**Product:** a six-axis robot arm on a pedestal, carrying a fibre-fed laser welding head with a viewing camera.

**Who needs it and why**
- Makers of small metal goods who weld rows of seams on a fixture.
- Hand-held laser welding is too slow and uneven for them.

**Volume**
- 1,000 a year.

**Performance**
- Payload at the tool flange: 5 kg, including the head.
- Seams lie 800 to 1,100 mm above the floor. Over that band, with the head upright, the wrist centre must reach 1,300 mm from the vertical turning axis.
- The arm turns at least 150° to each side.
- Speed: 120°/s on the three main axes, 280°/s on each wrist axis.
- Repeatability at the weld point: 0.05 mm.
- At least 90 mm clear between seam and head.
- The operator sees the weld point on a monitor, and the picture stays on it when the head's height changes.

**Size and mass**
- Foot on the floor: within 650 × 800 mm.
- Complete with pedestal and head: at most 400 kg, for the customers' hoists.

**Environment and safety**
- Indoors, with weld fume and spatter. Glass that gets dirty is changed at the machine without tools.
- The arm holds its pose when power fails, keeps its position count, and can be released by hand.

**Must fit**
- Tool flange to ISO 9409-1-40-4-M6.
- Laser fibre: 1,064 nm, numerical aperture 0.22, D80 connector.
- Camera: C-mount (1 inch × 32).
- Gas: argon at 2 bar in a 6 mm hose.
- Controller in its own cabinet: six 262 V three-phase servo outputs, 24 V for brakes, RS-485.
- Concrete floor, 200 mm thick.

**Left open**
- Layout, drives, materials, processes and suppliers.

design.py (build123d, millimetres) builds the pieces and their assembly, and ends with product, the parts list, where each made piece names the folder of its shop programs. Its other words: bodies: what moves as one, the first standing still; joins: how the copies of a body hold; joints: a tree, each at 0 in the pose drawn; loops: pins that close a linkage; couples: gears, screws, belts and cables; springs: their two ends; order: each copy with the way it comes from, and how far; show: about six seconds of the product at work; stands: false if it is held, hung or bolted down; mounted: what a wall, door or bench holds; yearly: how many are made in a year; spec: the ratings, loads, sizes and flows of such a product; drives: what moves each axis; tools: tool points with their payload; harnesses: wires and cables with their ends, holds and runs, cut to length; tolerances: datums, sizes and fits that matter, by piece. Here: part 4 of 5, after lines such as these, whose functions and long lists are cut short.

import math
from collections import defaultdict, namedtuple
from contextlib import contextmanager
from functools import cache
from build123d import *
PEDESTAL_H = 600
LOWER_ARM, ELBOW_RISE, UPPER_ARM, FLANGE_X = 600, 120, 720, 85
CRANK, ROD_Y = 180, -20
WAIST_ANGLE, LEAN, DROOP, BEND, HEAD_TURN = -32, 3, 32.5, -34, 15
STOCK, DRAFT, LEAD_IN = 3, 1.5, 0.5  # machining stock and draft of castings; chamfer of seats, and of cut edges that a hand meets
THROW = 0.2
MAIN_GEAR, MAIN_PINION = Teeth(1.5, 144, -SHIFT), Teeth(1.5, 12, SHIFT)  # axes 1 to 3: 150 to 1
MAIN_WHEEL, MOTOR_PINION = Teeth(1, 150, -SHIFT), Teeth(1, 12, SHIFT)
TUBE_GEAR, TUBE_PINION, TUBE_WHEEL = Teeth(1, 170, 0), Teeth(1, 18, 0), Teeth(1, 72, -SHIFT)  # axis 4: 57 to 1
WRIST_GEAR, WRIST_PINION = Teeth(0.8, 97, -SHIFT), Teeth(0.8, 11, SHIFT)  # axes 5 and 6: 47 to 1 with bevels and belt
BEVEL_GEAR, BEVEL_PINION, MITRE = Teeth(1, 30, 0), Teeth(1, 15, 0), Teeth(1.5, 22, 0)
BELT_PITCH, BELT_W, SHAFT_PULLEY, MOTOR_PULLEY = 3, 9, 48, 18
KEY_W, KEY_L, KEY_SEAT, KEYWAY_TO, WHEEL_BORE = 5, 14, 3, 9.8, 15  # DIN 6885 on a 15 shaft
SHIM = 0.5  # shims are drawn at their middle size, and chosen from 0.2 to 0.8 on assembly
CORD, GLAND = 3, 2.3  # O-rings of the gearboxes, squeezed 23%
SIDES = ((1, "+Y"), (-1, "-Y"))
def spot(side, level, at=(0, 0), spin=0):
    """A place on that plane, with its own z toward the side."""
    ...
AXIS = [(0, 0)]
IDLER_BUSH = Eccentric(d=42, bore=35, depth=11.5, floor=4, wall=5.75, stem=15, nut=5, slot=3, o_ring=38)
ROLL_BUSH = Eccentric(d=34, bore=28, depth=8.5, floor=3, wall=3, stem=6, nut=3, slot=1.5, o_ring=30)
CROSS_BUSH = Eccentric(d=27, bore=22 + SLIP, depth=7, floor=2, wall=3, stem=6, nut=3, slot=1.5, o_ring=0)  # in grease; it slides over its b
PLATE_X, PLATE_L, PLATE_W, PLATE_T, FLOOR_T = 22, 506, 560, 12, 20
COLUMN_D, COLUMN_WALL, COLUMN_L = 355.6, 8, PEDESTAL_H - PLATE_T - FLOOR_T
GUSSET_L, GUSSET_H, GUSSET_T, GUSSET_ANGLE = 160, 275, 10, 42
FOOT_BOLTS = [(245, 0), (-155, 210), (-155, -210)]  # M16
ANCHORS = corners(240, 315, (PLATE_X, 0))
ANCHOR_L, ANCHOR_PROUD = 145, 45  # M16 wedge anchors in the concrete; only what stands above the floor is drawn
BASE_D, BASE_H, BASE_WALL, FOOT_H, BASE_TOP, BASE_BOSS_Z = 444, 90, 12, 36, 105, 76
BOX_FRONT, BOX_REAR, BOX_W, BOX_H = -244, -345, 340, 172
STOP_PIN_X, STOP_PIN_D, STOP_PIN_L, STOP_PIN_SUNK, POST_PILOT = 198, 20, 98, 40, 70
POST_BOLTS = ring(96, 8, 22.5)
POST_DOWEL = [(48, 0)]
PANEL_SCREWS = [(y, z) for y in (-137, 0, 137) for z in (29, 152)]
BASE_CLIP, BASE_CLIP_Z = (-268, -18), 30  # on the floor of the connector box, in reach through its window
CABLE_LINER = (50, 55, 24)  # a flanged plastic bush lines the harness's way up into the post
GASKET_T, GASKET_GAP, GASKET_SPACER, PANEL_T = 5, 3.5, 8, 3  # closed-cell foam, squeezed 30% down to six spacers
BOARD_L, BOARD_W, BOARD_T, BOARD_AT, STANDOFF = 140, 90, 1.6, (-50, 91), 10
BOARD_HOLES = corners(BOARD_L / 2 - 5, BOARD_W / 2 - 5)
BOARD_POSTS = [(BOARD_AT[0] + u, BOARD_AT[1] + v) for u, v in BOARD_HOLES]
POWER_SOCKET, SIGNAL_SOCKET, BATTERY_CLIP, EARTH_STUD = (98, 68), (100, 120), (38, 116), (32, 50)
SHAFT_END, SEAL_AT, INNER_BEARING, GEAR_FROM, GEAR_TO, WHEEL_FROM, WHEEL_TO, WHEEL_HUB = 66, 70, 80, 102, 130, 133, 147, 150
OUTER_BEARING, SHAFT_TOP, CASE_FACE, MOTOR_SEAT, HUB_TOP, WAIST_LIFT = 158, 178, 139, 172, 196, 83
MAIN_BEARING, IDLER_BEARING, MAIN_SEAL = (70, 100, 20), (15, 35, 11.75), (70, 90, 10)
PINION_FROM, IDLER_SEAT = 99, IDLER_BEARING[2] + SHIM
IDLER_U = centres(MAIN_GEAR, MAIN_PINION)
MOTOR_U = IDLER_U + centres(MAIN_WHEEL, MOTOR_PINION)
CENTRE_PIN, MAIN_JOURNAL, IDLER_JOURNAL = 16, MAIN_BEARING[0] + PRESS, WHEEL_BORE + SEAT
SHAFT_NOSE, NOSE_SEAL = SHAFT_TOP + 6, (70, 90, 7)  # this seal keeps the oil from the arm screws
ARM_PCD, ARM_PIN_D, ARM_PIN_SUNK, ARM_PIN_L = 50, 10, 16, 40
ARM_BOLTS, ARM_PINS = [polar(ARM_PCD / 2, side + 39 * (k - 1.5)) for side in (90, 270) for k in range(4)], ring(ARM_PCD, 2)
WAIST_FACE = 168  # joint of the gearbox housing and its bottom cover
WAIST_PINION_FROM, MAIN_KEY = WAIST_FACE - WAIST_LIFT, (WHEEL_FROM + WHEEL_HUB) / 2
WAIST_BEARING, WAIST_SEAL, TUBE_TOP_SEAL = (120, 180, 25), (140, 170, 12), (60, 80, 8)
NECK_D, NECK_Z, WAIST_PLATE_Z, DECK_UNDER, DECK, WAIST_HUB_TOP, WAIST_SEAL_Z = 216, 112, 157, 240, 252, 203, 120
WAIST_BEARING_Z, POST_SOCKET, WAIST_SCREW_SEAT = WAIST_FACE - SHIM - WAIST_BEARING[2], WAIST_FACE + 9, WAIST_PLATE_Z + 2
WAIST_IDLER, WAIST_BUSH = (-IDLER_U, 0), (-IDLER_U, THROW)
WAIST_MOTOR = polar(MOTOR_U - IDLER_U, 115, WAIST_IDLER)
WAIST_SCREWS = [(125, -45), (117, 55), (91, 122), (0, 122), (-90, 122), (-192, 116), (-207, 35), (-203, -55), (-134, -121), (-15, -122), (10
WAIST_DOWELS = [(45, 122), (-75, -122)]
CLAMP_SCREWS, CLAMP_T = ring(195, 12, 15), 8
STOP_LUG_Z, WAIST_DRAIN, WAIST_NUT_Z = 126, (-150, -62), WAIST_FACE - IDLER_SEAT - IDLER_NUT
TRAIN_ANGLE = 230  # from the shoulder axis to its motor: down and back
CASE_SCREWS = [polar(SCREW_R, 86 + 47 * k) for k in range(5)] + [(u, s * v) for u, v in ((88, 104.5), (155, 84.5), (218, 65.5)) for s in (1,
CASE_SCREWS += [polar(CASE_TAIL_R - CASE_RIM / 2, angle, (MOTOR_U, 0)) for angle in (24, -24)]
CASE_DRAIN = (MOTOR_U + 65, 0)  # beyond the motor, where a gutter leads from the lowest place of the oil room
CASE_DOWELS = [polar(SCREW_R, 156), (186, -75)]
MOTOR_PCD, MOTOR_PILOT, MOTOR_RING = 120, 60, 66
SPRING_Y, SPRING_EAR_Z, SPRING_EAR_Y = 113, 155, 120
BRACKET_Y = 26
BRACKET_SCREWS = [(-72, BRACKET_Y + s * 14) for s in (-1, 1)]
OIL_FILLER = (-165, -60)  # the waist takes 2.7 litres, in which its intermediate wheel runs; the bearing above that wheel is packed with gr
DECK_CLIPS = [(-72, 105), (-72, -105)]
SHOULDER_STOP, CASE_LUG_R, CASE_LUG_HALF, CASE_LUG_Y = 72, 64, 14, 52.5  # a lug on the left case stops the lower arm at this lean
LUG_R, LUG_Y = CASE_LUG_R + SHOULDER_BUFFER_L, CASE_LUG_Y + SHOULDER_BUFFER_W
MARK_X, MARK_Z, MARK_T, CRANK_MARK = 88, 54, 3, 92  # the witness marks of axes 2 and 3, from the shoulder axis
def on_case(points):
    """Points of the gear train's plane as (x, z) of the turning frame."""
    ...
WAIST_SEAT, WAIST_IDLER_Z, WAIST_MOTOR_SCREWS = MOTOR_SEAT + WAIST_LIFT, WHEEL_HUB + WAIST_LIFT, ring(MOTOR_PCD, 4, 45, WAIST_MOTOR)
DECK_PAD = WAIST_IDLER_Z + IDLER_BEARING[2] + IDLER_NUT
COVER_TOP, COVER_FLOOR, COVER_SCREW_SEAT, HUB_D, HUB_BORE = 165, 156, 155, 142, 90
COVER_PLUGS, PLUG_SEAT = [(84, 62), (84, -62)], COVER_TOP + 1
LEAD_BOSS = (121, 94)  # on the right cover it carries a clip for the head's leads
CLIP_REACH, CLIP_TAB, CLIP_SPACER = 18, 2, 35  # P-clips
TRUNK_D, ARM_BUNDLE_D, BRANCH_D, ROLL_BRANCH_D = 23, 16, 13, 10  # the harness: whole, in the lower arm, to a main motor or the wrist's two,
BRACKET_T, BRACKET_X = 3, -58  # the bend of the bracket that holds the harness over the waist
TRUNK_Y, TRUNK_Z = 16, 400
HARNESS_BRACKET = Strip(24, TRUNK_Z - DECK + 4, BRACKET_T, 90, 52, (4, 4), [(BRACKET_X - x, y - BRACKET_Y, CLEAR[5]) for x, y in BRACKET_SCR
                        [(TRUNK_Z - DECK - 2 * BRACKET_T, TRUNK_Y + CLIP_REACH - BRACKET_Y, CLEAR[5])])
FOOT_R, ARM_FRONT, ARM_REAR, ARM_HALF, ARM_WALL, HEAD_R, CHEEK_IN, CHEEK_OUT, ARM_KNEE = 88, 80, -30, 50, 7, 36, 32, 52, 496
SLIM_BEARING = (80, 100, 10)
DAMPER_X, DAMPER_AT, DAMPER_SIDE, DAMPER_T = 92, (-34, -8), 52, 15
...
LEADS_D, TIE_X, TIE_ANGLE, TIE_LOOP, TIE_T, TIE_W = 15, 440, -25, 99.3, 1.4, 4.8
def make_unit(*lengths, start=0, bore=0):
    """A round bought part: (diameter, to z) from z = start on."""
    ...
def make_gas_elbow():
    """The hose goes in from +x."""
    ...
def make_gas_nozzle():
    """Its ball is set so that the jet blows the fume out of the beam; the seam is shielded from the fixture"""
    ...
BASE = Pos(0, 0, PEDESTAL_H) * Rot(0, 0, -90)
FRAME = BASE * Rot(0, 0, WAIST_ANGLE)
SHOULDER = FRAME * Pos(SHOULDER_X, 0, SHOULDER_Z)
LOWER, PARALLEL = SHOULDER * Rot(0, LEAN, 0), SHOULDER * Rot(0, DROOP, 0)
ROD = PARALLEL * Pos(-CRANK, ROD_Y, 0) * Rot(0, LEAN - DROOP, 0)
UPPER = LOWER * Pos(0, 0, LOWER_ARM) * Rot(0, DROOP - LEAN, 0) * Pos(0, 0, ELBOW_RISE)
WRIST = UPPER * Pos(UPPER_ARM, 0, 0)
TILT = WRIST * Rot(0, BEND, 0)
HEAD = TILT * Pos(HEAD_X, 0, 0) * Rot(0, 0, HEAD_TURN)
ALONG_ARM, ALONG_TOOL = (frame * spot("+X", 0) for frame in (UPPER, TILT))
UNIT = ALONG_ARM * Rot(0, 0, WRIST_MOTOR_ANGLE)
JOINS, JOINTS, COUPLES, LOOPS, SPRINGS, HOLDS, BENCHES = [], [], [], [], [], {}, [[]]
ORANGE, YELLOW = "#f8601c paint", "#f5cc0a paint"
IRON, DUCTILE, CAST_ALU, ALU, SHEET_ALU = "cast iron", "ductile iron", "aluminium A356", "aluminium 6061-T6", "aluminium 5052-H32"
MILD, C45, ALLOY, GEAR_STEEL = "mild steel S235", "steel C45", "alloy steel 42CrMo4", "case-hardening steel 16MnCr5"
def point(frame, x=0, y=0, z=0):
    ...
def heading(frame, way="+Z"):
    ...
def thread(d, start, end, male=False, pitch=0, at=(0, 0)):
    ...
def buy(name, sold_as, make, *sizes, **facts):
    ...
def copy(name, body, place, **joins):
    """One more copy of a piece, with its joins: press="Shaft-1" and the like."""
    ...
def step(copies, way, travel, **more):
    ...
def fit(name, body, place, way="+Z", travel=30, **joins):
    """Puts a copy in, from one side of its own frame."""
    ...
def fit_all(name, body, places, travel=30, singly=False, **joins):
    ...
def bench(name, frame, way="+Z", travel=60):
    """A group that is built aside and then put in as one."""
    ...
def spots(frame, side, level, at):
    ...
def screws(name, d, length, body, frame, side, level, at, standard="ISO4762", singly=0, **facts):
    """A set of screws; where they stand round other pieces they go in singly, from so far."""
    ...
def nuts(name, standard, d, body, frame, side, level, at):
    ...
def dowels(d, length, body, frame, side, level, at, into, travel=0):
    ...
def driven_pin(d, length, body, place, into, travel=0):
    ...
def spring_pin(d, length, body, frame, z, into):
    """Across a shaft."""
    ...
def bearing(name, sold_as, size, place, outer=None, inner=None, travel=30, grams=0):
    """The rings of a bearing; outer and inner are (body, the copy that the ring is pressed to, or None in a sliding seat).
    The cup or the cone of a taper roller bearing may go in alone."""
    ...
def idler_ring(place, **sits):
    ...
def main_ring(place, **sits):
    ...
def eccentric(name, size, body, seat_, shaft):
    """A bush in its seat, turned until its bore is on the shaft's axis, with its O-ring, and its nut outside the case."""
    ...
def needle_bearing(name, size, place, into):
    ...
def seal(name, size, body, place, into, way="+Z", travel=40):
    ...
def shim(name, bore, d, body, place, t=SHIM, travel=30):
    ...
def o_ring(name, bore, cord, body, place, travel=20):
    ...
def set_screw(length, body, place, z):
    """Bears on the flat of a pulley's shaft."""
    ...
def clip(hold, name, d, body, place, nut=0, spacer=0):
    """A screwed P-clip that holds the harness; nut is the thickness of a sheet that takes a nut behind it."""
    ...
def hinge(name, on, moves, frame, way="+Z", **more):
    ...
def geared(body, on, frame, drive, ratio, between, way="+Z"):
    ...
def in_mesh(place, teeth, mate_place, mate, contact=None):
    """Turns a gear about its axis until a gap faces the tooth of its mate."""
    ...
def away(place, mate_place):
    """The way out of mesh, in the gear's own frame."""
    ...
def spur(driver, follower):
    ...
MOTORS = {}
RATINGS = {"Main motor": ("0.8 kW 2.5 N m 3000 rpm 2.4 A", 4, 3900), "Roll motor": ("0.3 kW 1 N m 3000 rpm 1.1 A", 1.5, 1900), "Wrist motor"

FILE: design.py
def motor(name, size, axis, body, place, rotor_place):
    """A bought servo motor: case with stator, rotor, holding brake and resolver."""
    rating, brake, grams = RATINGS[name]
    sold_as = f"AC servo motor 262 V {rating}, with shaft seal, resolver and spring brake {brake} N m"
    taps = [thread(4 if size.box else 5, size.length, size.length - 11, at=at) for at in size.lid_screws]
    case = copy(buy(f"{name} stator", sold_as, make_motor_case, size, material="aluminium", finish=ORANGE, grams=grams, threads=taps), body, place)
    rotor = copy(buy(f"{name} rotor", sold_as, make_motor_rotor, size, material="steel", finish="steel", grams=grams / 4), f"{axis} rotor", rotor_place)
    inside = [copy(buy(f"{name} {what}", sold_as, make_ring, d, MOTOR_SHAFT + 0.4, size.shield + z0, size.shield + z1, material="steel", finish=finish, grams=grams * share), body, place)
              for what, d, z0, z1, finish, share in (("brake", size.rotor + 24, -24, -2, "blackened steel", 0.14), ("resolver", 40, 1, 12, "copper", 0.03))]
    step([case, rotor, *inside], None, 0)
    MOTORS[axis] = (case, rotor, place, size)
    return rotor


def pinion_motor(name, size, axis, body, place, wheel, wheel_place, teeth, cover, travel=45):
    """A motor with its pinion and cover, screwed to its seat."""
    rotor_place = in_mesh(place, MOTOR_PINION, wheel_place, teeth)
    if size is MAIN_MOTOR:
        o_ring("Motor O-ring", MOTOR_RING, CORD, body, place * Pos(0, 0, -GLAND / 2))
    else:
        fit("Roll motor gasket", body, place * Pos(0, 0, -PAPER_T))
    with bench(f"{axis} motor", place, travel=travel):
        rotor = motor(name, size, axis, body, place, rotor_place)
        pinion = fit("Motor pinion", f"{axis} rotor", rotor_place, "-Z", press=rotor)  # the rotor's far end is backed up through the open cover
        fit(cover, body, place * Pos(0, 0, size.length))
        screws("Motor cover screw", 4, 12, body, place, "+Z", size.length + MOTOR_LID_T, size.lid_screws, "ISO7380", finish=ORANGE)
    screws(f"Motor screw M{size.screw}", size.screw, 20 if size.screw == 6 else 18, body, place, "+Z", MOTOR_FLANGE_T, size.holes, singly=size.shield - 30, finish=ORANGE)
    for put, (u, v) in zip(BENCHES[-1][-4:], size.holes):  # they come in sideways, ahead of the connection box
        put["path"] = [list(Vector(put.pop("from")) * put.pop("travel")), heading(place, (3 * u, 0, 0) if size is ARM_MOTOR else (u, v, 0))]
    geared(f"{axis} rotor", body, place, f"{axis} idler", spur(teeth, MOTOR_PINION), [pinion, wheel])


def idler(axis, on, shaft_name, wheel_name, place, key_z, gear, ratio, way="+Z", travel=70, seats=(), cones=()):
    """An intermediate shaft with its key and wheel. Its bearings are pressed on by their inner rings, with the shaft's other end on the anvil:
    seats are the places and holders of ball bearings, cones the places of taper roller bearings."""
    body = f"{axis} idler"
    with bench(body, place, way, travel):
        shaft = fit(shaft_name, body, place)
        fit(buy("Parallel key", f"parallel key DIN 6885 A {KEY_W} x {KEY_W} x {KEY_L}", make_key, material=C45, finish="steel"), body, place * Pos(0, 0, key_z), "+X", 10)
        wheel = fit(wheel_name, body, place, travel=35, press=shaft)
        for at, holder in seats:
            bearing("Roll bearing", "BEARING 6001", ROLL_BEARING, at, (on, holder), (body, shaft))
        for at in cones:
            idler_ring(at, inner=(body, shaft))
    geared(body, on, place * Pos(0, 0, key_z), axis, ratio, [shaft, gear])
    return wheel


def pulley(name, teeth, hub, screw_z, screw_l, body, place):
    buy(name, f"timing pulley HTD 3M, {teeth} teeth, 9 mm belt, bore 8, tapped M4", make_pulley, teeth, hub, screw_z, material=ALU, finish="aluminium",
        threads=[{**thread(4, 0, 0), "from": [STUB_D / 2 + screw_l, 0, screw_z], "to": [STUB_FLAT, 0, screw_z]}])
    with bench(f"{body} pulley", place, "-Z", 40):
        label = fit(name, body, place)
        set_screw(screw_l, body, place, screw_z)
    return label


def oil_plug(place, body="frame"):
    fit(buy("Plug ring", "flat sealing ring DIN 7603 12 x 16 x 1.5, copper, for M12", make_ring, 16, 12.2, 0, SEAL_RING_T, material="copper", finish="copper"), body, place, travel=8)
    buy("Oil plug", "screw plug DIN908 M12x1.5, steel, hexagon socket 6", make_oil_plug, material=MILD, finish=ORANGE, threads=[thread(12, 0, -12, True, 1.5)])
    fit("Oil plug", body, place * Pos(0, 0, SEAL_RING_T), travel=14)


def idler_cup(frame, side, floor, at, seat_at, shimmed=False):
    """An eccentric bush with the cup of its bearing; in a cover a shim under it sets the preload."""
    place = frame * spot(side, floor, at)
    holder = eccentric("Idler bush", IDLER_BUSH, "frame", frame * spot(side, floor, seat_at), place)
    if shimmed:
        shim("Idler shim", 28, IDLER_BEARING[1], "frame", place)
    idler_ring(place * Pos(0, 0, SHIM * shimmed), outer=("frame", holder))


def idler_cones(frame, at, low, high):
    """The places of a pinion shaft's two cones, against its shoulders."""
    return [frame * spot("+Z", low - IDLER_BEARING[2], at), frame * spot("-Z", high + IDLER_BEARING[2], at)]


hinge("waist", "base", "frame", FRAME * Pos(0, 0, WAIST_FACE - 12), range=[-170 - WAIST_ANGLE, 170 - WAIST_ANGLE])
hinge("shoulder", "frame", "lower arm", SHOULDER, "+Y", range=[-70 - LEAN, 70 - LEAN])
hinge("elbow", "lower arm", "upper arm", LOWER * Pos(0, 0, LOWER_ARM), "+Y", range=[-65 - DROOP + LEAN, 70 - DROOP + LEAN])
hinge("arm roll", "upper arm", "tube", UPPER * Pos(NECK_END / 2, 0, 0), "+X", range=[-150, 150])
hinge("wrist bend", "tube", "tilt", WRIST, "+Y", range=[-115 - BEND, 115 - BEND])
hinge("flange roll", "tilt", "tool", TILT * Pos(TILT_FACE, 0, 0), "+X", range=[-300, 300],
      after={"shoulder": 0, "elbow": 0, "wrist bend": 0})
hinge("crank", "frame", "crank", SHOULDER * Pos(0, -GEAR_FROM, 0), "+Y")
hinge("tie rod", "crank", "tie rod", ROD, "+Y")
LOOPS.append({"between": ["tie rod", "upper arm"], "at": point(ROD, z=LOWER_ARM), "axis": heading(ROD, "+Y")})

# Pedestal: MAG fillet welds
COLUMN = BASE * Pos(PLATE_X, 0, FLOOR_T - PEDESTAL_H)
fit("Floor plate", "base", BASE * Pos(0, 0, -PEDESTAL_H))
fit("Column", "base", COLUMN, weld="Floor plate-1")
fit("Top plate", "base", BASE * Pos(0, 0, -PLATE_T), weld="Column-1")
for angle in (GUSSET_ANGLE, -GUSSET_ANGLE, 180 + GUSSET_ANGLE, 180 - GUSSET_ANGLE):
    gusset = fit("Gusset", "base", COLUMN * Rot(0, 0, angle) * Pos(COLUMN_D / 2, GUSSET_T / 2, COLUMN_L) * Rot(90, 0, 0), "+X", 220, weld="Column-1")
    JOINS.append([gusset, "Top plate-1", "weld"])
ANCHOR_SPOTS = spots(BASE, "+Z", -PEDESTAL_H, ANCHORS)
buy("Anchor bolt", f"wedge anchor for concrete, M16 x {ANCHOR_L}", make_unit, (16, ANCHOR_PROUD), material="zinc steel", finish="zinc steel", threads=[thread(16, ANCHOR_PROUD, 0, True)])
ANCHOR_BOLTS = fit_all("Anchor bolt", "base", ANCHOR_SPOTS, ANCHOR_L, True)
fit_all(buy("Foot washer", "ISO7089 M16", make_ring, 30, 17, 0, 3), "base", [place * Pos(0, 0, FLOOR_T) for place in ANCHOR_SPOTS], singly=True)
nuts("Foot nut", "ISO4032", 16, "base", BASE, "+Z", FLOOR_T + 3 - PEDESTAL_H, ANCHORS)

# The gearbox of axes 1 to 3 is one unit, on its base. Covers and caps of all gear cases lie on a film of flange sealant
with bench("gearbox", BASE):
    fit("Gearbox housing", "frame", FRAME)
    idler_cup(FRAME, "-Z", WAIST_IDLER_Z + IDLER_BEARING[2], WAIST_IDLER, WAIST_BUSH)
    seal("Cable tube seal", TUBE_TOP_SEAL, "frame", FRAME * spot("-Z", DECK_UNDER + TUBE_TOP_SEAL[2]), "Gearbox housing-1")
    with bench("waist", FRAME, "-Z", 100):
        fit("Waist cover", "frame", FRAME)
        for s, side in SIDES:
            fit("Stop buffer", "frame", FRAME * Pos(0, s * 15, WAIST_FACE - 5) * Rot(-s * DRAFT, 0, 0) * spot(side, 0, (2 - STOP_PIN_X, -24)), glue="Waist cover-1")
        seal("Waist seal", WAIST_SEAL, "frame", FRAME * Pos(0, 0, WAIST_SEAL_Z), "Waist cover-1", travel=55)
        bearing("Waist bearing", "crossed roller bearing 120 x 180 x 25, split outer ring, 100 kN", WAIST_BEARING, FRAME * Pos(0, 0, WAIST_BEARING_Z),
                ("frame", "Waist cover-1"), ("base", "Waist post-1"), grams=2620)
        shim("Waist outer shim", 164, WAIST_BEARING[1], "frame", FRAME * Pos(0, 0, WAIST_FACE - SHIM))
        fit("Clamp ring", "frame", FRAME * Pos(0, 0, WAIST_FACE))
        screws("Cap screw M6 x 20", 6, 20, "frame", FRAME, "+Z", WAIST_FACE + CLAMP_T, CLAMP_SCREWS)
        fit("Waist post", "base", BASE, "-Z", 70)
        shim("Waist inner shim", WAIST_BEARING[0], 138, "base", BASE * Pos(0, 0, WAIST_FACE - SHIM))
        o_ring("Post O-ring", 63, CORD, "base", BASE * Pos(0, 0, POST_SOCKET - GLAND / 2))
        idler_cup(FRAME, "+Z", WAIST_FACE - IDLER_SEAT, WAIST_IDLER, WAIST_BUSH, True)
        for side, z in (("+Z", WAIST_FACE - 10), ("-Z", BASE_TOP + 10)):  # the pilots centre, these pins index, and the screws' grip carries the torque
            driven_pin(8, 20, "base", BASE * spot(side, z, POST_DOWEL[0]), "Waist post-1")
        fit("Waist gear", "base", BASE)
        screws("Post screw", 10, 50, "base", BASE, "+Z", WAIST_HUB_TOP, POST_BOLTS)
        fit("Cable tube", "base", BASE, travel=40, press="Waist gear-1")
        WAIST_SHAFT = in_mesh(FRAME * Pos(*WAIST_IDLER, WAIST_LIFT), MAIN_PINION, BASE, MAIN_GEAR)
        wheel = idler("waist", "frame", "Waist pinion shaft", "Intermediate wheel", WAIST_SHAFT, MAIN_KEY, "Waist gear-1", -spur(MAIN_GEAR, MAIN_PINION),
                      cones=idler_cones(FRAME, WAIST_IDLER, WAIST_FACE, WAIST_IDLER_Z)[::-1])
        # It comes down beside the gear, moves into mesh with its lower cone under the teeth, and drops into its cup.
        BENCHES[-1][-1] = {"put": BENCHES[-1][-1]["put"], "path": [heading(FRAME, move) for move in ((0, 0, 14), (-40, 0, 0), (0, 0, 100))]}
        dowels(8, 20, "frame", FRAME, "+Z", WAIST_FACE - 10, WAIST_DOWELS, "Waist cover-1")
    screws("Waist cover screw", 8, 25, "frame", FRAME, "-Z", WAIST_SCREW_SEAT, WAIST_SCREWS, finish=ORANGE)
    oil_plug(FRAME * spot("-Z", WAIST_SCREW_SEAT, WAIST_DRAIN))
    pinion_motor("Main motor", MAIN_MOTOR, "waist", "frame", FRAME * spot("+Z", WAIST_SEAT, WAIST_MOTOR, -135), wheel, WAIST_SHAFT, MAIN_WHEEL, "Motor cover")
    oil_plug(FRAME * spot("+Z", DECK_PAD, OIL_FILLER))
    CASES = {}
    for k, (s, axis, body) in enumerate(((1, "shoulder", "lower arm"), (-1, "crank", "crank")), 1):
        side = dict(SIDES)[s]
        case = CASES[s] = SHOULDER * spot(side, 0, spin=-s * TRAIN_ANGLE)
        gear_place = (LOWER if s > 0 else PARALLEL) * spot(side, 0)
        gear, cover = f"Output gear-{k}", f"Shoulder cover-{k}"
        inner_place, outer_place = case * Pos(0, 0, INNER_BEARING), case * spot("-Z", SHAFT_TOP)
        seal("Shoulder seal", MAIN_SEAL, "frame", case * Pos(0, 0, SEAL_AT - 0.5), "Gearbox housing-1")
        main_ring(inner_place, outer=("frame", "Gearbox housing-1"))
        idler_cup(case, "+Z", PINION_FROM - IDLER_BEARING[2], (IDLER_U, 0), (IDLER_U, THROW))
        shaft_place = in_mesh(case * Pos(IDLER_U, 0, 0), MAIN_PINION, gear_place, MAIN_GEAR)
        with bench(f"{axis} gears", case, travel=90):  # the cones are pressed on first; gear and pinion go in together, in mesh, as the pinion's inner cone laps the gear
            fit("Output gear", body, gear_place)
            for place in (inner_place, outer_place):
                main_ring(place, inner=(body, gear))
            wheel = idler(axis, "frame", "Shoulder pinion shaft", "Intermediate wheel", shaft_place, MAIN_KEY, gear, s * spur(MAIN_GEAR, MAIN_PINION), away(shaft_place, gear_place), 80,
                          cones=idler_cones(case, (IDLER_U, 0), PINION_FROM, WHEEL_HUB))
        dowels(8, 20, "frame", case, "+Z", CASE_FACE - 10, CASE_DOWELS, "Gearbox housing-1")
        with bench(f"{axis} cover", case):
            fit("Shoulder cover", "frame", case)
            shim("Shoulder shim", HUB_BORE, MAIN_BEARING[1], "frame", case * spot("-Z", SHAFT_TOP + SHIM))  # sets the preload
            main_ring(outer_place, outer=("frame", cover))
            idler_cup(case, "-Z", WHEEL_HUB + IDLER_SEAT, (IDLER_U, 0), (IDLER_U, THROW), True)
        screws("Shoulder cover screw", 8, 30, "frame", case, "+Z", COVER_SCREW_SEAT, CASE_SCREWS, finish=ORANGE)
        seal("Nose seal", NOSE_SEAL, "frame", case * spot("-Z", SHAFT_TOP + SHIM + NOSE_SEAL[2]), cover, "-Z")
        oil_plug(case * spot("+Z", COVER_SCREW_SEAT, CASE_DRAIN))
        for at in COVER_PLUGS:
            oil_plug(case * spot("+Z", PLUG_SEAT, at))
        pinion_motor("Main motor", MAIN_MOTOR, axis, "frame", case * spot("+Z", MOTOR_SEAT, (MOTOR_U, 0), -s * 45), wheel, shaft_place, MAIN_WHEEL, "Motor cover")
    for s, side in ((1, "+Z"), (-1, "-Z")):
        fit("Shoulder buffer", "frame", SHOULDER * spot(side, s * CASE_LUG_HALF, (-(CASE_LUG_R + LUG_R) / 2, (CASE_LUG_Y + LUG_Y) / 2)), travel=10, glue="Gearbox housing-1")
    BRACKET = FRAME * Pos(BRACKET_X, BRACKET_Y, DECK)
    with bench("harness bracket", BRACKET):
        fit("Harness bracket", "frame", BRACKET)
        clip("deck", "Trunk clip", TRUNK_D, "frame", BRACKET * spot("+X", 2 * BRACKET_T, (HARNESS_BRACKET.upright_holes[0][1], TRUNK_Z - DECK), 180), BRACKET_T, CLIP_SPACER)
    screws("Clip screw M5 x 10, thread lock", 5, 10, "frame", FRAME, "+Z", DECK + BRACKET_T, BRACKET_SCREWS)
    for hand, at in zip(("left", "right"), DECK_CLIPS):
        clip(hand, "Branch clip", BRANCH_D, "frame", FRAME * spot("+Z", DECK, at))
    clip("cheek", "Lead clip", LEADS_D, "frame", FRAME * spot("-Y", -PLUG_SEAT, on_case([LEAD_BOSS])[0], 180), spacer=CLIP_SPACER)
    fit("Base", "base", BASE, "-Z", 90)
    screws("Base screw", 10, 45, "base", BASE, "-Z", BASE_BOSS_Z, POST_BOLTS)
    buy("Cable liner", "flanged plastic bush {} x {} x {}".format(*CABLE_LINER), make_cable_liner, material="acetal (POM)", finish="black plastic")
    fit("Cable liner", "base", BASE * Pos(0, 0, BASE_BOSS_Z), "-Z", press="Base-1")
    fit("Stop pin", "base", BASE * Pos(STOP_PIN_X, 0, BASE_H - STOP_PIN_SUNK), travel=STOP_PIN_SUNK + 4, press="Base-1")
    clip("base", "Trunk clip", TRUNK_D, "base", BASE * spot("+Z", BASE_CLIP_Z, BASE_CLIP, 90))
    BENCHES[-1][-1] = {"put": BENCHES[-1][-1]["put"], "path": [heading(BASE, (0, 0, 30)), heading(BASE, (-120, 0, 0))]}  # its screw comes in through the window
screws("Foot bolt", 16, 75, "base", BASE, "-Z", -PLATE_T, FOOT_BOLTS, "ISO4017", singly=80)
fit_all("Foot washer", "base", spots(BASE, "+Z", FOOT_H, FOOT_BOLTS), singly=True)
nuts("Foot nut", "ISO4032", 16, "base", BASE, "+Z", FOOT_H + 3, FOOT_BOLTS)

# Lower arm and crank go in between the two output gears
SLIM_SOLD = "thin section bearing 80 x 100 x 10, radial, 15 kN"

with bench("lower arm", LOWER, "+X", 340):
    fit("Lower arm", "lower arm", LOWER)
    with bench("crank", PARALLEL, "-Y", 30):
        fit("Crank", "crank", PARALLEL)
        bearing("Slim bearing", SLIM_SOLD, SLIM_BEARING, LOWER * spot("+Y", CRANK_FACE - SLIM_BEARING[2]), ("lower arm", "Lower arm-1"), ("crank", "Crank-1"), grams=150)
    DAMPER = LOWER * spot("+X", DAMPER_X, DAMPER_AT)
    fit("Damper", "lower arm", DAMPER)
    fit("Damper sleeve", "lower arm", DAMPER)
    screws("Damper screw", 6, 25, "lower arm", DAMPER, "+Z", DAMPER_T + 1.5, AXIS, "ISO7380", finish="zinc steel")
    fit("Calibration mark", "lower arm", LOWER * spot("+X", MARK_X))
    screws("Mark screw, thread lock", 4, 10, "lower arm", LOWER, "+X", MARK_X + MARK_T, MARK_SCREWS, "ISO7380", finish=ORANGE)
    dowels(4, 12, "lower arm", LOWER, "+Y", GAUGE_SEAT - 7, GAUGE_PINS, "Lower arm-1")
    fit("Calibration block", "lower arm", LOWER * spot("-Y", GAUGE_SEAT + GAUGE_T), "-Z")
    screws("Block screw", 5, 30, "lower arm", LOWER, "+Y", GAUGE_SEAT + GAUGE_T, GAUGE_SCREWS, finish=ORANGE)
    screws("Side screw", 8, 10, "lower arm", LOWER, "+Y", ARM_HALF, SIDE_SCREW, finish=ORANGE)
    for x, z in ELBOW_STOPS:
        fit("Stop buffer", "lower arm", LOWER * spot("-X", x, (ROD_Y, z), 90), glue="Lower arm-1")
    for hold, at, hole in zip(("shin", "knee"), ARM_CLIPS, HAND_HOLES):
        label = clip(hold, "Arm clip", ARM_BUNDLE_D, "lower arm", LOWER * spot("-X", ARM_CLIP_X, at))
        BENCHES[-1][-2] = {"put": [label], "path": [heading(LOWER, (-30, -7, sum(hole) / 2 - at[1])), heading(LOWER, (-80, 0, 0))]}  # through the middle of its hand hole
    BOND = LOWER * spot("-X", ARM_CLIP_X, ARM_EARTH)
    screws("Earth screw", 5, 10, "lower arm", BOND, "+Z", RING_LUG_T, AXIS)  # its boss is masked from the paint
for k, (s, side) in enumerate(SIDES, 1):
    frame, body = (LOWER, "lower arm") if s > 0 else (PARALLEL, "crank")
    dowels(CENTRE_PIN, ARM_PIN_L, body, frame, side, s * (SHAFT_END - ARM_PIN_SUNK), AXIS, f"Output gear-{k}", 150)  # drawn without the M8 hole that pulls it
    for place in spots(frame, side, s * (SHAFT_END - ARM_PIN_SUNK), ARM_PINS):
        driven_pin(ARM_PIN_D, ARM_PIN_L, body, place, f"Output gear-{k}", 150)
    screws("Arm screw", 10, 140, body, frame, side, s * SHAFT_NOSE, ARM_BOLTS)  # 68 N m, their heads on the hardened gear
    fit("Hub cap", "frame", CASES[s], press=f"Shoulder cover-{k}")

# Upper arm, built on a bench. The wrist's gears are timed from the flange backward.
FLANGE_MITRE = ALONG_TOOL
TURN = in_mesh(TILT * spot("-Y", 0), MITRE, FLANGE_MITRE, MITRE, Vector(point(TILT, 12.5, -12.5)))
WRIST_WHEELS = {1: TILT * spot("+Y", 0), -1: TURN}
CROSS_SHAFTS = {s: in_mesh(WRIST * spot(side, 0, CROSS[0]), WRIST_PINION, WRIST_WHEELS[s], WRIST_GEAR) for s, side in SIDES}
BEVEL_PINIONS = {s: in_mesh(WRIST * spot("-X", CROSS_X, (s * SHAFT_Y, 0), 90), BEVEL_PINION, CROSS_SHAFTS[s], BEVEL_GEAR, Vector(point(WRIST, CROSS_X - 15, s * (SHAFT_Y + 7.5)))) for s in (1, -1)}
INPUTS = {s: BEVEL_PINIONS[s] * Rot(180, 0, 0) * Pos(0, 0, -CROSS_X) for s in (1, -1)}
LONG_SHAFTS = {s: INPUTS[s] * Pos(0, 0, -UPPER_ARM) for s in (1, -1)}
WRIST_TRAINS = ((1, 1, "+Y", "wrist bend"), (2, -1, "-Y", "flange roll"))


def cross_shaft(s, axis):
    """A cross shaft with its bevel gear and both bearings, laid in mesh with its wheel; the two go into the wrist together."""
    body, place = f"{axis} cross shaft", CROSS_SHAFTS[s]
    with bench(body, place, away(place, WRIST), 40):
        shaft = fit("Cross shaft", body, place)
        fit("Bevel gear", body, place * Pos(0, 0, SHAFT_Y), "-Z", 35, press=shaft)
        spring_pin(BEVEL_PIN, 10, body, place, SHAFT_Y + BEVELS["Bevel gear"].pin, shaft)
        fit("Cross spacer", body, place, "-Z")
        for end, holder in ((spot("-Z", BEVEL_FLOOR + SHIM), "Wrist housing-1"), (spot("+Z", CROSS_TEETH[1]), None)):
            shim("Cross shim", CROSS_BEARING[0], 11, body, place * end, travel=10)  # the inner one sets the bevel gear, and the outer takes up the end play
            bearing("Cross bearing", "BEARING 627", CROSS_BEARING, place * end * Pos(0, 0, SHIM), ("tube", holder), (body, shaft))


def tilt_bearing(s, journal):
    bearing("Tilt bearing", "thin section bearing 35 x 47 x 7, radial, 4.4 kN, sealed", TILT_BEARING, WRIST_WHEELS[s] * spot("-Z", WRIST_FLOOR), ("tube", "Wrist housing-1"), ("tilt", journal), grams=30)


with bench("upper arm", LOWER, travel=120):
    fit("Arm housing", "upper arm", UPPER)
    for s, side in SIDES:
        buy("Elbow seal", "lip sealing ring G {} x {} x {}, nbr".format(*ELBOW_SEAL), make_shaft_seal, ELBOW_SEAL, material="rubber NBR", finish="black rubber")
        fit("Elbow seal", "upper arm", UPPER * spot(side, s * (EAR_IN + 0.2), ELBOW[0]), travel=35, press="Arm housing-1")
    oil_plug(UPPER * spot("-Z", ROLL_DRAIN_Z, ROLL_DRAIN), "upper arm")
    TUBE_BEARING = ("upper arm", "Arm housing-1"), ("tube", "Tubular shaft-1")
    with bench("tube", ALONG_ARM, travel=240):  # the front bearing is pressed on by its inner ring; a split washer behind the collar drives the seal home
        fit("Tubular shaft", "tube", ALONG_ARM)
        fit("Seal sleeve", "tube", ALONG_ARM, "-Z", 220, press="Tubular shaft-1")
        seal("Tube seal", TUBE_SEAL, "upper arm", UPPER * spot("-X", NECK_END), "Arm housing-1", travel=220)
        bearing("Slim bearing", SLIM_SOLD, SLIM_BEARING, UPPER * spot("-X", TUBE_SHOULDER), *TUBE_BEARING, 200, 150)
    bearing("Slim bearing", SLIM_SOLD, SLIM_BEARING, UPPER * spot("-X", GEAR_ROOM_FRONT + SLIM_BEARING[2]), *TUBE_BEARING, 100, 150)
    shim("Tube shim", SLIM_BEARING[0], 87, "tube", ALONG_ARM * spot("-Z", GEAR_ROOM_FRONT), travel=100)
    o_ring("Tube O-ring", TUBE_RING - 0.5, TUBE_CORD, "tube", ALONG_ARM * spot("-Z", TUBE_RING_Z), 100)
    ROLL = in_mesh(ALONG_ARM * Pos(*ROLL_IDLER, 0), TUBE_PINION, ALONG_ARM, TUBE_GEAR)
    for at in HUB_PINS:
        driven_pin(TUBE_PIN, 2 * TUBE_PIN_SUNK, "tube", ALONG_ARM * spot("-Z", TUBE_REAR + TUBE_PIN_SUNK, at), "Tubular shaft-1", 70)
    with bench("roll gears", ALONG_ARM, "-Z", 100):  # gear and pinion go in together, in mesh, as the pinion's rear bearing laps the gear
        fit("Tube gear", "tube", ALONG_ARM)
        place = ALONG_ARM * Pos(-ROLL_PIN_R, 0, TUBE_TEETH[1])
        pin = driven_pin(ROLL_PIN_D, 28, "tube", place * Pos(0, 0, -17), "Tube gear-1")
        buy("Roll buffer", f"polyurethane buffer sleeve {ROLL_PIN_D} x {ROLL_BUFFER_D} x 10, 92 Shore A", make_ring, ROLL_BUFFER_D, ROLL_PIN_D - 0.4, 0, 10, material="polyurethane rubber", finish="black rubber")
        fit("Roll buffer", "tube", place, press=pin)
        driven_pin(TUBE_PIN, 20, "tube", ALONG_ARM * spot("-Z", HUB_REAR + TUBE_PIN_SUNK, HUB_PINS[0]), "Tube gear-1")
        wheel = idler("arm roll", "upper arm", "Roll pinion shaft", "Roll wheel", ROLL, ROLL_KEY, "Tube gear-1", spur(TUBE_GEAR, TUBE_PINION), away(ROLL, ALONG_ARM), 40,
                      [(ROLL * spot("+Z", GEAR_ROOM_FRONT), "Arm housing-1"), (ROLL * spot("-Z", ROLL_SHOULDER), "Roll bush-1")])
    screws("Hub screw", 6, 90, "tube", ALONG_ARM, "-Z", HUB_REAR, HUB_SCREWS)  # 8.3 N m
    pinion_motor("Roll motor", ARM_MOTOR, "arm roll", "upper arm", UPPER * spot("+X", ROLL_SEAT, ROLL_MOTOR, -90), wheel, ROLL, TUBE_WHEEL, "Roll motor cover", 200)
    dowels(8, 20, "upper arm", UPPER, "-X", ARM_REAR_FACE + 10, COVER_DOWELS, "Arm housing-1")
    with bench("arm cover", UPPER, "-X"):
        fit("Arm cover", "upper arm", UPPER)
        seal("Hub seal", HUB_SEAL, "upper arm", UPPER * spot("+X", ARM_REAR_FACE - HUB_SEAL[2]), "Arm cover-1")
        floor, on_axis = spots(UPPER, "+X", ROLL_BUSH_X, (ROLL_BUSH_AT, ROLL_IDLER))
        eccentric("Roll bush", ROLL_BUSH, "upper arm", floor, on_axis)
        shim("Roll shim", 22, ROLL_BEARING[1], "upper arm", on_axis)
    screws("Arm cover screw", 6, 25, "upper arm", UPPER, "-X", ARM_COVER_REAR, GEAR_CASE_SCREWS, finish=ORANGE)
    screws("Lever screw", 10, 35, "upper arm", UPPER, "-X", ARM_COVER_REAR, LEVER_SCREWS, finish=ORANGE)
    oil_plug(UPPER * spot("-X", FILLER_SEAT, ROLL_FILLER), "upper arm")
    clip("lever", "Branch clip", BRANCH_D, "upper arm", UPPER * spot("-Y", LEVER_IN, LEVER_CLIP, -65), spacer=CLIP_SPACER)  # in line with the lower arm's fork
    clip("prong", "Roll clip", ROLL_BRANCH_D, "upper arm", UPPER * spot("+Y", -LEVER_IN, LEVER_CLIP, 65))
    clip("ear", "Roll clip", ROLL_BRANCH_D, "upper arm", UPPER * spot("-Y", 2 - EAR_OUT, EAR_CLIP, -90))
    with bench("drive unit", UPPER, "-X", 700):
        fit("Belt housing", "tube", UNIT)
        for k, s, side, axis in WRIST_TRAINS:
            body, place = f"{axis} shaft", LONG_SHAFTS[s]
            bearing("Pulley bearing", "BEARING 608", PULLEY_BEARING, place * spot("-Z", BELT_FLOOR + PULLEY_BEARING[2]), ("tube", "Belt housing-1"), (body, f"Pulley shaft-{k}"), 50)
            with bench(f"{axis} long shaft", place, travel=50):
                fit("Pulley shaft", body, place)
                fit("Drive shaft", body, place)
                spring_pin(DRIVE_PIN, DRIVE_D, body, place, REAR_PIN, f"Pulley shaft-{k}")
        fit(buy("Keeper washer", "large washer ISO 7094 M5, 18 x 2", make_ring, 18, 5.5, 0, 2, material="zinc steel", finish="zinc steel"), "tube", ALONG_ARM * spot("-Z", BELT_FLOOR), travel=40)
        screws("Pulley keeper screw, thread lock", 5, 10, "tube", ALONG_ARM, "-Z", BELT_FLOOR - 2, AXIS, "ISO7380")
    screws("Belt housing screw", 6, 100, "tube", ALONG_ARM, "-Z", BELT_FLOOR, UNIT_SCREWS)
    fit("Shaft guide", "tube", ALONG_ARM * Pos(0, 0, GUIDE_Z), travel=40, press="Tubular shaft-1")
    for k, s, side, axis in WRIST_TRAINS:
        plane, middle = BELT_PLANES[k - 1], Vector(WRIST_MOTORS[k - 1]) - Vector(DRIVE_SHAFTS[k - 1])
        if s < 0:
            gap = BELT_PLANES[0] - plane
            buy("Pulley spacer", f"spacer sleeve 12 x 8.2 x {gap}", make_ring, 12, 8.2, 0, gap, material=ALU, finish="aluminium")
            fit("Pulley spacer", f"{axis} shaft", LONG_SHAFTS[s] * spot("-Z", BELT_FLOOR), travel=40)
        pulley("Shaft pulley", SHAFT_PULLEY, 7, 0, 16, f"{axis} shaft", LONG_SHAFTS[s] * Pos(0, 0, plane))
        buy("Timing belt", "timing belt HTD 3M, 3 mm pitch, 9 wide, endless, 180 long, 60 teeth", make_belt, material="rubber", finish="black rubber", grams=4, flexible=True)
        step([copy("Timing belt", "tube", ALONG_ARM * spot("+Z", plane, DRIVE_SHAFTS[k - 1], math.degrees(math.atan2(middle.Y, middle.X))))], None, 0, in_place="wound")  # laid over its pulley
    for k, s, side, axis in WRIST_TRAINS:
        bearing("Tail bearing", "BEARING 607", TAIL_BEARING, LONG_SHAFTS[s] * spot("-Z", TAIL_SHOULDER), ("tube", "Motor plate-1"), (f"{axis} shaft", f"Pulley shaft-{k}"))
    dowels(4, 14, "tube", UNIT, "-Z", BELT_CASE_REAR + 7, PLATE_DOWELS, "Belt housing-1")
    with bench("wrist motors", UNIT, "-Z", 45):  # 6.8 teeth of each motor's pulley are in mesh
        fit("Motor plate", "tube", UNIT * Pos(0, 0, WRIST_MOTOR_SEAT))
        buy("Motor nut", "ISO4035 M5", make_nut, 5, 2.7)
        for k, s, side, axis in WRIST_TRAINS:
            place = UNIT * Rot(0, 0, 90 - 90 * s) * spot("-Z", WRIST_MOTOR_SEAT, (WRIST_MOTOR_R, 0))
            with bench(f"{axis} motor", place, travel=45):
                rotor = motor("Wrist motor", WRIST_MOTOR, axis, "tube", place, place)
                wheel = pulley("Motor pulley", MOTOR_PULLEY, 8, 10, 4, f"{axis} rotor", place * Pos(0, 0, WRIST_MOTOR_SEAT - BELT_PLANES[k - 1]))
            fit_all("Motor nut", "tube", spots(place, "-Z", -NUT_SEAT, WRIST_MOTOR.holes), 40, True)
            screws("Drive unit screw", 5, 16, "tube", place, "+Z", MOTOR_FLANGE_T, WRIST_MOTOR.holes, finish=ORANGE)
            hinge(f"{axis} rotor", "tube", f"{axis} rotor", place, "-Z")
            COUPLES.append({"follows": f"{axis} rotor", "drive": f"{axis} shaft", "between": [wheel, f"Shaft pulley-{k}"], "belt": f"Timing belt-{k}"})
    screws("Drive unit screw", 5, 16, "tube", UNIT, "-Z", WRIST_MOTOR_SEAT, MOTOR_PLATE_SCREWS, singly=20, finish=ORANGE)
    buy("Window plug", f"blanking plug M{BELT_WINDOW} x 1.5, brass, hexagon socket 6", make_window_plug, material="brass", finish=ORANGE, threads=[thread(BELT_WINDOW, 0, -8, True, 1.5)])
    for s, side in ((1, "+X"), (-1, "-X")):
        place = UNIT * spot(side, s * WINDOW_SEAT, BELT_WINDOW_AT)
        step([copy("Window plug", "tube", place)], None, 0, path=[heading(place, (0, 0, 13)), heading(place, (80, 0, 0))])  # from the side, past the fork

    for name, gear in BEVELS.items():
        buy(name, f"ground straight bevel gear, module {gear.teeth.module}, {gear.teeth.count} teeth, case hardened", make_bevel, gear, material=GEAR_STEEL, finish="ground steel")
    driven_pin(TUBE_PIN, 20, "tube", ALONG_ARM * spot("+Z", TUBE_FRONT - TUBE_PIN_SUNK, WRIST_PIN[0]), "Tubular shaft-1")
    with bench("wrist", WRIST, "+X", 50):  # held 14 off its seat, with the forks in view, its bend and flange are turned by hand until both pins drop in
        fit("Wrist housing", "tube", WRIST)
        with bench("tilt housing", TILT, "+X", 70):
            fit("Tilt housing", "tilt", TILT)
            needle_bearing("Nose bearing", NOSE_BEARING, TURN * Pos(0, 0, MITRE_ROOM - 0.5 - NOSE_BEARING[2]), "Tilt housing-1")
        with bench("tilt gears", WRIST_WHEELS[1]):
            tilt_bearing(1, fit("Tilt gear", "tilt", WRIST_WHEELS[1]))
            cross_shaft(1, "wrist bend")
        for at in TILT_PINS:
            driven_pin(4, 32, "tilt", TILT * spot("+Y", WRIST_TEETH[1] - 32, at), "Tilt housing-1")
        screws("Tilt gear screw", 5, 35, "tilt", TILT, "+Y", WRIST_TEETH[1], TILT_SCREWS)
        with bench("trunnion", TURN):
            tilt_bearing(-1, fit("Trunnion", "tilt", TURN))
            shim("Trunnion shim", TILT_BEARING[0], 39, "tilt", TURN * spot("-Z", WRIST_FLOOR - TILT_BEARING[2]))  # sets the preload of both tilt bearings
            fit("Trunnion spacer", "tilt", TURN, "-Z")
            needle_bearing("Trunnion bearing", TRUNNION_BEARING, TURN * Pos(0, 0, TRUNNION_IN + 0.5), "Trunnion-1")
            buy("Thrust washer", "plain thrust washer {} x {} x {}, PTFE-lined bronze".format(*THRUST_WASHER), make_ring, THRUST_WASHER[1], THRUST_WASHER[0] + 0.1, 0, THRUST_WASHER[2], material="bronze", finish="bronze")
            fit("Thrust washer", "turn gear", TURN * Pos(0, 0, TRUNNION_OUT))
            fit("Turn gear", "turn gear", TURN, travel=40)
            shim("Mitre shim", *THRUST_WASHER[:2], "turn gear", TURN * spot("-Z", TRUNNION_IN))
            fit("Thrust washer", "turn gear", TURN * spot("-Z", TRUNNION_IN - SHIM))
            fit("Mitre gear", "turn mitre", TURN, "-Z")
            spring_pin(MITRE_PIN, MITRE_HUB, "turn gear", TURN, BEVELS["Mitre gear"].pin, "Turn gear-1")
            cross_shaft(-1, "flange roll")
        for k, s, side, axis in WRIST_TRAINS:  # the bevel pinions follow the cross shafts, whose inner bearings pass their places
            body, cross, place = f"{axis} shaft", f"{axis} cross shaft", INPUTS[s]
            with bench(f"{axis} input", place, "-Z"):
                shaft = fit("Input shaft", body, place)
                for way, z in zip(("-Z", "+Z"), INPUT_COLLAR):
                    bearing("Input bearing", "BEARING 698", INPUT_BEARING, place * spot(way, z), ("tube", "Wrist housing-1"), (body, shaft), 45)
                shim("Input shim", 16, INPUT_BEARING[1], "tube", place * Pos(0, 0, INPUT_BEARING_X))  # sets the bevel pinion; its twin takes up the end play
                fit("Bevel pinion", body, BEVEL_PINIONS[s], "-Z", press=shaft)
                spring_pin(BEVEL_PIN, 10, body, place, CROSS_X - BEVELS["Bevel pinion"].pin, shaft)
                dowels(DRIVE_PIN, DRIVE_D, body, place, "+X", -DRIVE_D / 2, [(0, FRONT_PIN - UPPER_ARM)], shaft)
            shim("Input shim", 16, INPUT_BEARING[1], "tube", place * spot("-Z", INPUT_FACE + SHIM), travel=40)
            geared(cross, "tube", WRIST * Pos(CROSS_X, s * WRIST_GAP, 0), "wrist bend" if s > 0 else "turn gear", spur(WRIST_GEAR, WRIST_PINION), [f"Cross shaft-{k}", "Tilt gear-1" if s > 0 else "Turn gear-1"], "+Y")
            geared(body, "tube", place * Pos(0, 0, INPUT_COLLAR[1]), cross, s * BEVEL_GEAR.count / BEVEL_PINION.count, [f"Bevel pinion-{k}", f"Bevel gear-{k}"])
        fit("Keeper washer", "tube", WRIST * spot("-X", INPUT_FACE), travel=40)
        screws("Keeper screw, thread lock", 5, 12, "tube", WRIST, "-X", INPUT_FACE - 2, AXIS)
        with bench("flange", ALONG_TOOL, travel=50):
            fit("Bearing carrier", "tilt", ALONG_TOOL)
            bearing("Flange bearing", "ball bearing 61904, 20 x 37 x 9, 6.4 kN", FLANGE_BEARING, ALONG_TOOL * Pos(0, 0, FLANGE_SHOULDER - FLANGE_BEARING[2]),
                    ("tilt", "Bearing carrier-1"), ("tool", "Tool flange-1"), grams=38)
            shim("Flange shim", FLANGE_BEARING[0], 24, "tool", ALONG_TOOL * Pos(0, 0, FLANGE_SHOULDER), 1)  # sets the preload
            seal("Flange seal", FLANGE_SEAL, "tilt", ALONG_TOOL * spot("-Z", CARRIER_FRONT - 0.5), "Bearing carrier-1", "-Z")
            with bench("flange shaft", ALONG_TOOL, travel=70):  # the tool's dowel is pressed in while the shaft stands on the anvil
                flange = fit("Tool flange", "tool", ALONG_TOOL)
                dowels(6, 12, "tool", ALONG_TOOL, "+Z", FLANGE_X - 6, FLANGE_PIN, flange)
            shim("Carrier shim", 30, MITRE_BEARING[1], "tilt", ALONG_TOOL * spot("-Z", CARRIER_REAR))  # sets the flange's mitre gear
            bearing("Mitre bearing", "BEARING 6202", MITRE_BEARING, ALONG_TOOL * spot("-Z", CARRIER_REAR - SHIM), ("tilt", "Tilt housing-1"), ("tool", "Tool flange-1"))
            fit("Mitre gear", "tool", FLANGE_MITRE, "-Z", press="Tool flange-1")
            spring_pin(MITRE_PIN, MITRE_HUB, "tool", FLANGE_MITRE, BEVELS["Mitre gear"].pin, "Tool flange-1")
        screws("Carrier screw", 4, 12, "tilt", ALONG_TOOL, "+Z", CARRIER_EAR, CARRIER_SCREWS, finish=ORANGE)
        geared("turn mitre", "tilt", TILT * Pos(0, -TRUNNION_Y, 0), "flange roll", 1, ["Mitre gear-1", "Mitre gear-2"], "+Y")
        hinge("turn gear", "tube", "turn gear", WRIST * Pos(0, -(TRUNNION_IN + TRUNNION_OUT) / 2, 0), "+Y")
        LOOPS.append({"between": ["turn mitre", "turn gear"], "at": point(TURN, MITRE_HUB / 2 - 2, 0, BEVELS["Mitre gear"].pin), "axis": heading(TURN, "+X")})
        for k, s, side, axis in WRIST_TRAINS:
            place = WRIST * spot(side, 0)
            dowels(4, 10, "tube", place, "+Z", WRIST_SIDE - 6, WRIST_DOWELS, "Wrist housing-1")
            with bench(f"{axis} cover", place, travel=20):
                fit("Wrist cover", "tube", place)
                eccentric("Cross bush", CROSS_BUSH, "tube", *spots(place, "-Z", CROSS_BUSH_Z, (CROSS_BUSH_AT, *CROSS)))
            screws("Wrist cover screw", 5, 16, "tube", place, "+Z", WRIST_PLATE_TOP - 4, WRIST_COVER_SCREWS, finish="zinc steel")
            fit("Wrist cap", "tube", place * Pos(0, 0, DOME_TOP - WRIST_CAP_T))
            screws("Wrist cap screw", 4, 8, "tube", place, "+Z", DOME_TOP, AXIS, "ISO7380", finish="zinc steel")
    screws("Wrist screw", 6, 25, "tube", WRIST, "+X", WRIST_SCREW_SEAT, WRIST_SCREWS, singly=70, finish=ORANGE)

# Elbow spindles, screwed in with thread lock; their nuts preload the greased bearings
for k, (s, side) in enumerate(SIDES, 1):
    place = LOWER * spot(side, 0, (0, LOWER_ARM))
    fit("Elbow spindle", "lower arm", place, travel=65)
    bearing("Elbow bearing", "taper roller bearing 30205, 25 x 52 x 16.25", ELBOW_BEARING, place * Pos(0, 0, ELBOW_BEARING_Y), ("upper arm", "Arm housing-1"), ("lower arm", f"Elbow spindle-{k}"), 50, 150)
    buy("Spindle lock nut, thread lock", "slotted lock nut KM5, M25 x 1.5", make_slotted_nut, 25, 38, 32, 7, material="steel", finish="steel", threads=[thread(25, 0, 7, pitch=SPINDLE_PITCH)])
    fit("Spindle lock nut, thread lock", "lower arm", place * Pos(0, 0, ELBOW_NUT_Y), travel=35)
    fit("Elbow cap", "upper arm", place, travel=32, press="Arm housing-1")

# Tie rod, lower end first
CRANK_END, FORK_END = PARALLEL * spot("+Y", 0, CRANK_PIN[0]), UPPER * spot("+Y", 0, LEVER_PIN[0])
with bench("tie rod", ROD, "-X", 80):
    fit("Tie rod", "tie rod", ROD * Pos(0, 0, EYE_NECK))
    EYES = [ROD * spot("+Y", 0, (0, z), spin) for z, spin in ((0, -90), (LOWER_ARM, 90))]
    for place in EYES:
        fit("Rod eye", "tie rod", place, "-X", weld="Tie rod-1")
    for k, (place, pin) in enumerate(zip(EYES, (("crank", "Rod shaft-1"), ("upper arm", "Fork shaft-1"))), 1):
        bearing("Rod bearing", "spherical plain bearing GE 25 UK-2RS, 25 x 42 x 20, sealed, PTFE-lined, 51 kN", ROD_BEARING, place * Pos(0, 0, -ROD_BEARING[2] / 2), ("tie rod", f"Rod eye-{k}"), pin, grams=120)
        buy("Rod circlip", "bore circlip DIN 472 42 x 1.75, groove 44.5 x 1.85", make_circlip, material="spring steel", finish="blackened steel", flexible=True)
        fit("Rod circlip", "tie rod", place * Pos(0, 0, ROD_RING_W / 2), travel=10, snap=f"Rod eye-{k}")
    fit("Rod sleeve", "crank", CRANK_END, "-Z")
    fit("Fork sleeve", "upper arm", FORK_END)
fit("Rod shaft", "crank", CRANK_END, travel=58)
buy("Rod washer", f"shaft end washer {ROD_WASHER_D} x 10.5 x {ROD_WASHER_T}, hardened", make_ring, ROD_WASHER_D, 10.5, 0, ROD_WASHER_T, material="zinc steel", finish="zinc steel")
fit("Rod washer", "crank", CRANK_END * spot("-Z", ROD_WASHER_Y), travel=ROD_WASHER_SUNK + 10)
screws("Rod screw, thread lock", 10, 25, "crank", CRANK_END, "-Z", ROD_WASHER_Y - ROD_WASHER_T, AXIS, "ISO7380")
fit("Fork shaft", "upper arm", FORK_END, "-Z", 170)

for hold, side, level, aim in (("bearer", "+Z", LEVER_OUT + 1, 0), ("drop", "-Z", -LEVER_OUT, 180)):  # the bearers turn inward, as the fork swings between the springs
    end = FORK_END * spot(side, level, spin=180)
    place = end * spot("-Z", BRACKET_T, (BEARER_HOLE, 0))
    with bench(f"cable {hold}", end, "+X"):
        fit("Cable bearer", "upper arm", place)
        clip(hold, "Lead clip", LEADS_D, "upper arm", place * spot("+X", 2 * BRACKET_T, (0, 2 * BRACKET_T + BEARER_CLIP), aim), BRACKET_T)
    screws("Fork screw, thread lock", 8, 20, "upper arm", end, "+Z", BRACKET_T, AXIS)

# Balancing springs: hung from the spindles, pulled down and fixed with the lifting lugs
SPRING_LEAN = math.degrees(math.asin(LOWER_ARM * math.sin(math.radians(LEAN)) / SPRING_CENTRES))
LINK_SOLD = "rod end M10, male, right-hand, bore 10, 14 kN"
buy("Balancing spring", f"tension spring, wire {SPRING_WIRE}, {SPRING_D} outside, {SPRING_COILS} coils, free length {SPRING_FREE}, 2.9 N/mm, plain ends", make_balancing_spring,
    material="spring steel", finish=ORANGE, grams=1500, threads=[thread(PLUG_THREAD, z, z + way * (PLUG_L + 1), pitch=SPRING_WIRE) for z, way in ((0, 1), (SPRING_FITTED, -1))])
buy("Link head", LINK_SOLD, make_link_head, material="zinc steel", finish="zinc steel", grams=37, threads=[thread(10, -LINK_STUD, -19, True)])
buy("Link ball", LINK_SOLD, make_link_ball, material="bearing steel", finish="chrome", grams=17)
for (s, side), hand in zip(SIDES, ("left", "right")):
    foot = SHOULDER * Pos(0, s * SPRING_Y, SPRING_EAR_Z) * Rot(0, SPRING_LEAN, 0)
    top = foot * Pos(0, 0, SPRING_CENTRES) * Rot(0, 180, 0)
    ends = ((f"{hand} spring foot", "frame", foot), (f"{hand} spring top", "lower arm", top))
    with bench(f"{hand} spring", foot, "+X"):
        spring = fit("Balancing spring", ends[0][0], foot * Pos(0, 0, SPRING_START))
        for body, on, place in ends:
            fit("Spring plug", body, place, "-Z")
            with bench(f"{body} link", place, "-Z"):
                step([copy("Link head", body, place * Rot(0, 180, 0)), copy("Link ball", on, place)], None, 0)
                fit(buy("Link jam nut", "ISO4035 M10", make_nut, 10, 5), body, place * Pos(0, 0, PLUG_NOSE - 5), travel=32)
    hinge(ends[0][0], "frame", ends[0][0], foot, "+Y")
    # The spring has no guide and doesn't bend: screwed on to both plugs, it stretches between its link heads, by 68 to 189 at 3.3 N/mm with the plugs in
    JOINTS.append({"name": f"{hand} spring", "type": "slide", "on": ends[0][0], "moves": ends[1][0], "at": point(foot, z=SPRING_CENTRES / 2), "axis": heading(foot), "range": [-1, 122], "flexes": spring})
    LOOPS.append({"between": [ends[1][0], "lower arm"], "at": point(top), "axis": heading(top, "+Y")})
    SPRINGS.append({"copy": spring, "from": [ends[0][0], point(foot, z=SPRING_START)], "to": [ends[1][0], point(top, z=SPRING_START)]})
    screws("Spring top screw, thread lock", 10, 30, "lower arm", LOWER, side, s * (SPINDLE_END + LINK_BALL_W), [(0, LOWER_ARM)], finish="zinc steel")  # 68 N m
    ear = SHOULDER * spot(side, 0, (0, SPRING_EAR_Z), -s * 90)
    fit("Lifting lug", "frame", ear * Pos(LIFTING_LUG.leg_holes[0][0], 0, CASE_FACE))
    fit(buy("Lug washer", "ISO7089 M10", make_ring, 20, 10.5, 0, 2, finish=ORANGE), "frame", ear * Pos(0, 0, CASE_FACE + LIFTING_LUG.t))
    screws("Spring foot screw", 10, 55, "frame", ear, "+Z", CASE_FACE + LIFTING_LUG.t + 2, AXIS, finish=ORANGE)
    nuts("Spring lock nut", "ISO7040", 10, "frame", ear, "-Z", SPINDLE_END, AXIS)

# Connector plate with the measuring board and its battery
PANEL_PLACE = BASE * spot("+X", BOX_REAR - GASKET_GAP - PANEL_T)
BOARD = PANEL_PLACE * Pos(*BOARD_AT, PANEL_T + STANDOFF)
fit("Panel gasket", "base", PANEL_PLACE * Pos(0, 0, PANEL_T + (GASKET_GAP - GASKET_T) / 2), "-Z")
buy("Gasket spacer", f"spacer sleeve {GASKET_SPACER} x 5.3 x {GASKET_GAP}", make_ring, GASKET_SPACER, 5.3, 0, GASKET_GAP, material="zinc steel", finish="zinc steel")
fit_all("Gasket spacer", "base", spots(PANEL_PLACE, "-Z", PANEL_T + GASKET_GAP, PANEL_SCREWS))
with bench("connector plate", PANEL_PLACE, "-Z"):
    fit("Connector plate", "base", PANEL_PLACE)
    for name, sold_as, at, d, body_d, grams in (("Power socket", "circular panel socket M40, 37 pins, 600 V 10 A", POWER_SOCKET, 40, 48, 160),
                                                ("Signal socket", "circular panel socket M23, 12 pins, M20 neck", SIGNAL_SOCKET, 20, 27, 50)):
        buy(name, sold_as, make_unit, (body_d - 6, 21), (body_d, 25), (d, 37), material="zinc", finish="nickel", grams=grams, threads=[thread(d, 25, 37, True, 1.5)])
        fit(name, "base", PANEL_PLACE * Pos(*at, -25), "-Z", 15)
        buy(f"{name} nut", f"slotted ring nut M{d} x 1.5", make_slotted_nut, d, body_d + 1, body_d - 1, 5, material="brass", finish="nickel", threads=[thread(d, 0, 5, pitch=1.5)])
        fit(f"{name} nut", "base", PANEL_PLACE * Pos(*at, PANEL_T), travel=15)
    buy("Board standoff", f"hexagon standoff M3 x {STANDOFF}", make_nut, 3, STANDOFF, material="brass", finish="nickel", threads=[thread(3, 0, STANDOFF)])
    fit_all("Board standoff", "base", spots(PANEL_PLACE, "+Z", PANEL_T, BOARD_POSTS))
    screws("Standoff screw", 3, 8, "base", PANEL_PLACE, "-Z", 0, BOARD_POSTS)
    fit("Measuring board", "base", BOARD)
    screws("Board screw", 3, 6, "base", BOARD, "+Z", BOARD_T, BOARD_HOLES)
    strap = clip("battery", "Battery clip", 18, "base", PANEL_PLACE * spot("+Z", PANEL_T, BATTERY_CLIP), PANEL_T)
    BATTERY = PANEL_PLACE * spot("+Y", BATTERY_CLIP[1] - 26, (BATTERY_CLIP[0] + CLIP_REACH, PANEL_T + CLIP_TAB + 9))
    fit(buy("Battery", "lithium primary battery 3.6 V 3.6 Ah, size A, with fuse and lead", make_ring, 18, 0, 0, 51, 1, material="steel", finish="blue plastic", grams=24), "base", BATTERY, travel=40, clamp=strap)
    screws("Earth stud", 5, 16, "base", PANEL_PLACE, "-Z", 0, [EARTH_STUD])
    nuts("Lock nut M5", "ISO7040", 5, "base", PANEL_PLACE, "+Z", PANEL_T + RING_LUG_T, [EARTH_STUD])  # on the earth wire's ring
screws("Panel screw", 5, 16, "base", PANEL_PLACE, "-Z", 0, PANEL_SCREWS)
fit("Box floor", "tube", ALONG_ARM * Pos(0, 0, JUNCTION_FACE), "-Z")
with bench("connection box", ALONG_ARM, "-Z"):
    fit("Connection box", "tube", ALONG_ARM)
    buy("Cable gland", "cable gland M25 x 1.5", lambda: make_unit((25, 0), (33, 5), (29, 24), start=-8, bore=BRANCH_D), material="PA6", finish="black plastic", threads=[thread(25, 0, -8, True, 1.5)])
    fit("Cable gland", "tube", ALONG_ARM * spot("-Z", JUNCTION_REAR), travel=12)
screws("Box screw", 5, 55, "tube", ALONG_ARM, "-Z", JUNCTION_SEAT, JUNCTION_SCREWS, finish=ORANGE)

# Bracket and laser head
fit("Adapter plate", "tool", TILT, "+X")
screws("Flange screw, thread lock", 6, 12, "tool", ALONG_TOOL, "+Z", ADAPTER_FACE - 6.5, FLANGE_SCREWS)
with bench("bracket", TILT, "+X"):
    fit("Head bracket", "tool", TILT)
    fit("Bracket foot", "tool", ALONG_TOOL * Pos(0, 0, ADAPTER_FACE), "-Z")
    screws("Bracket screw", 6, 25, "tool", ALONG_TOOL, "-Z", ADAPTER_FACE, BRACKET_BOLTS, "ISO10642")
    fit("Bracket strap", "tool", TILT * Pos(0, 0, ARM_T / 2))
    screws("Strap bolt", 4, 20, "tool", ALONG_TOOL, "-Z", ADAPTER_FACE, STRAP_BOLTS, "ISO10642")
    screws("Adapter screw", 6, 16, "tool", TILT, "+Z", ARM_T / 2 + STRAP_T, STRAP_SCREW, "ISO7380", finish="zinc steel")
    GAS_ELBOW = TILT * spot("+Z", ARM_T / 2, GAS_AT, 160)
    fit(buy("Gas elbow", "push-in elbow M6, 6 mm tube, swivelling, 10 bar", make_gas_elbow, material="brass", finish="nickel", grams=8, threads=[thread(6, 0, -5, True)]), "tool", GAS_ELBOW)
    buy("Gas nozzle", "ball-joint nozzle M6, 3 mm jet", make_gas_nozzle, material="brass", finish="brass", threads=[thread(6, 0, 6, True)])
    GAS_NOZZLE = TILT * Pos(*GAS_AT, -ARM_T / 2)
    fit("Gas nozzle", "tool", GAS_NOZZLE, "-Z")
screws("Adapter screw", 6, 16, "tool", ALONG_TOOL, "+Z", FOOT_FACE, ADAPTER_SCREWS, "ISO7380", finish="zinc steel")
GLASS = {"material": "glass", "finish": "clear"}
COLLIMATOR_PLACE, CAMERA = HEAD * spot("-X", -BLOCK_HALF, (0, BEAM_Z)), HEAD * Pos(0, 0, CAMERA_Z)
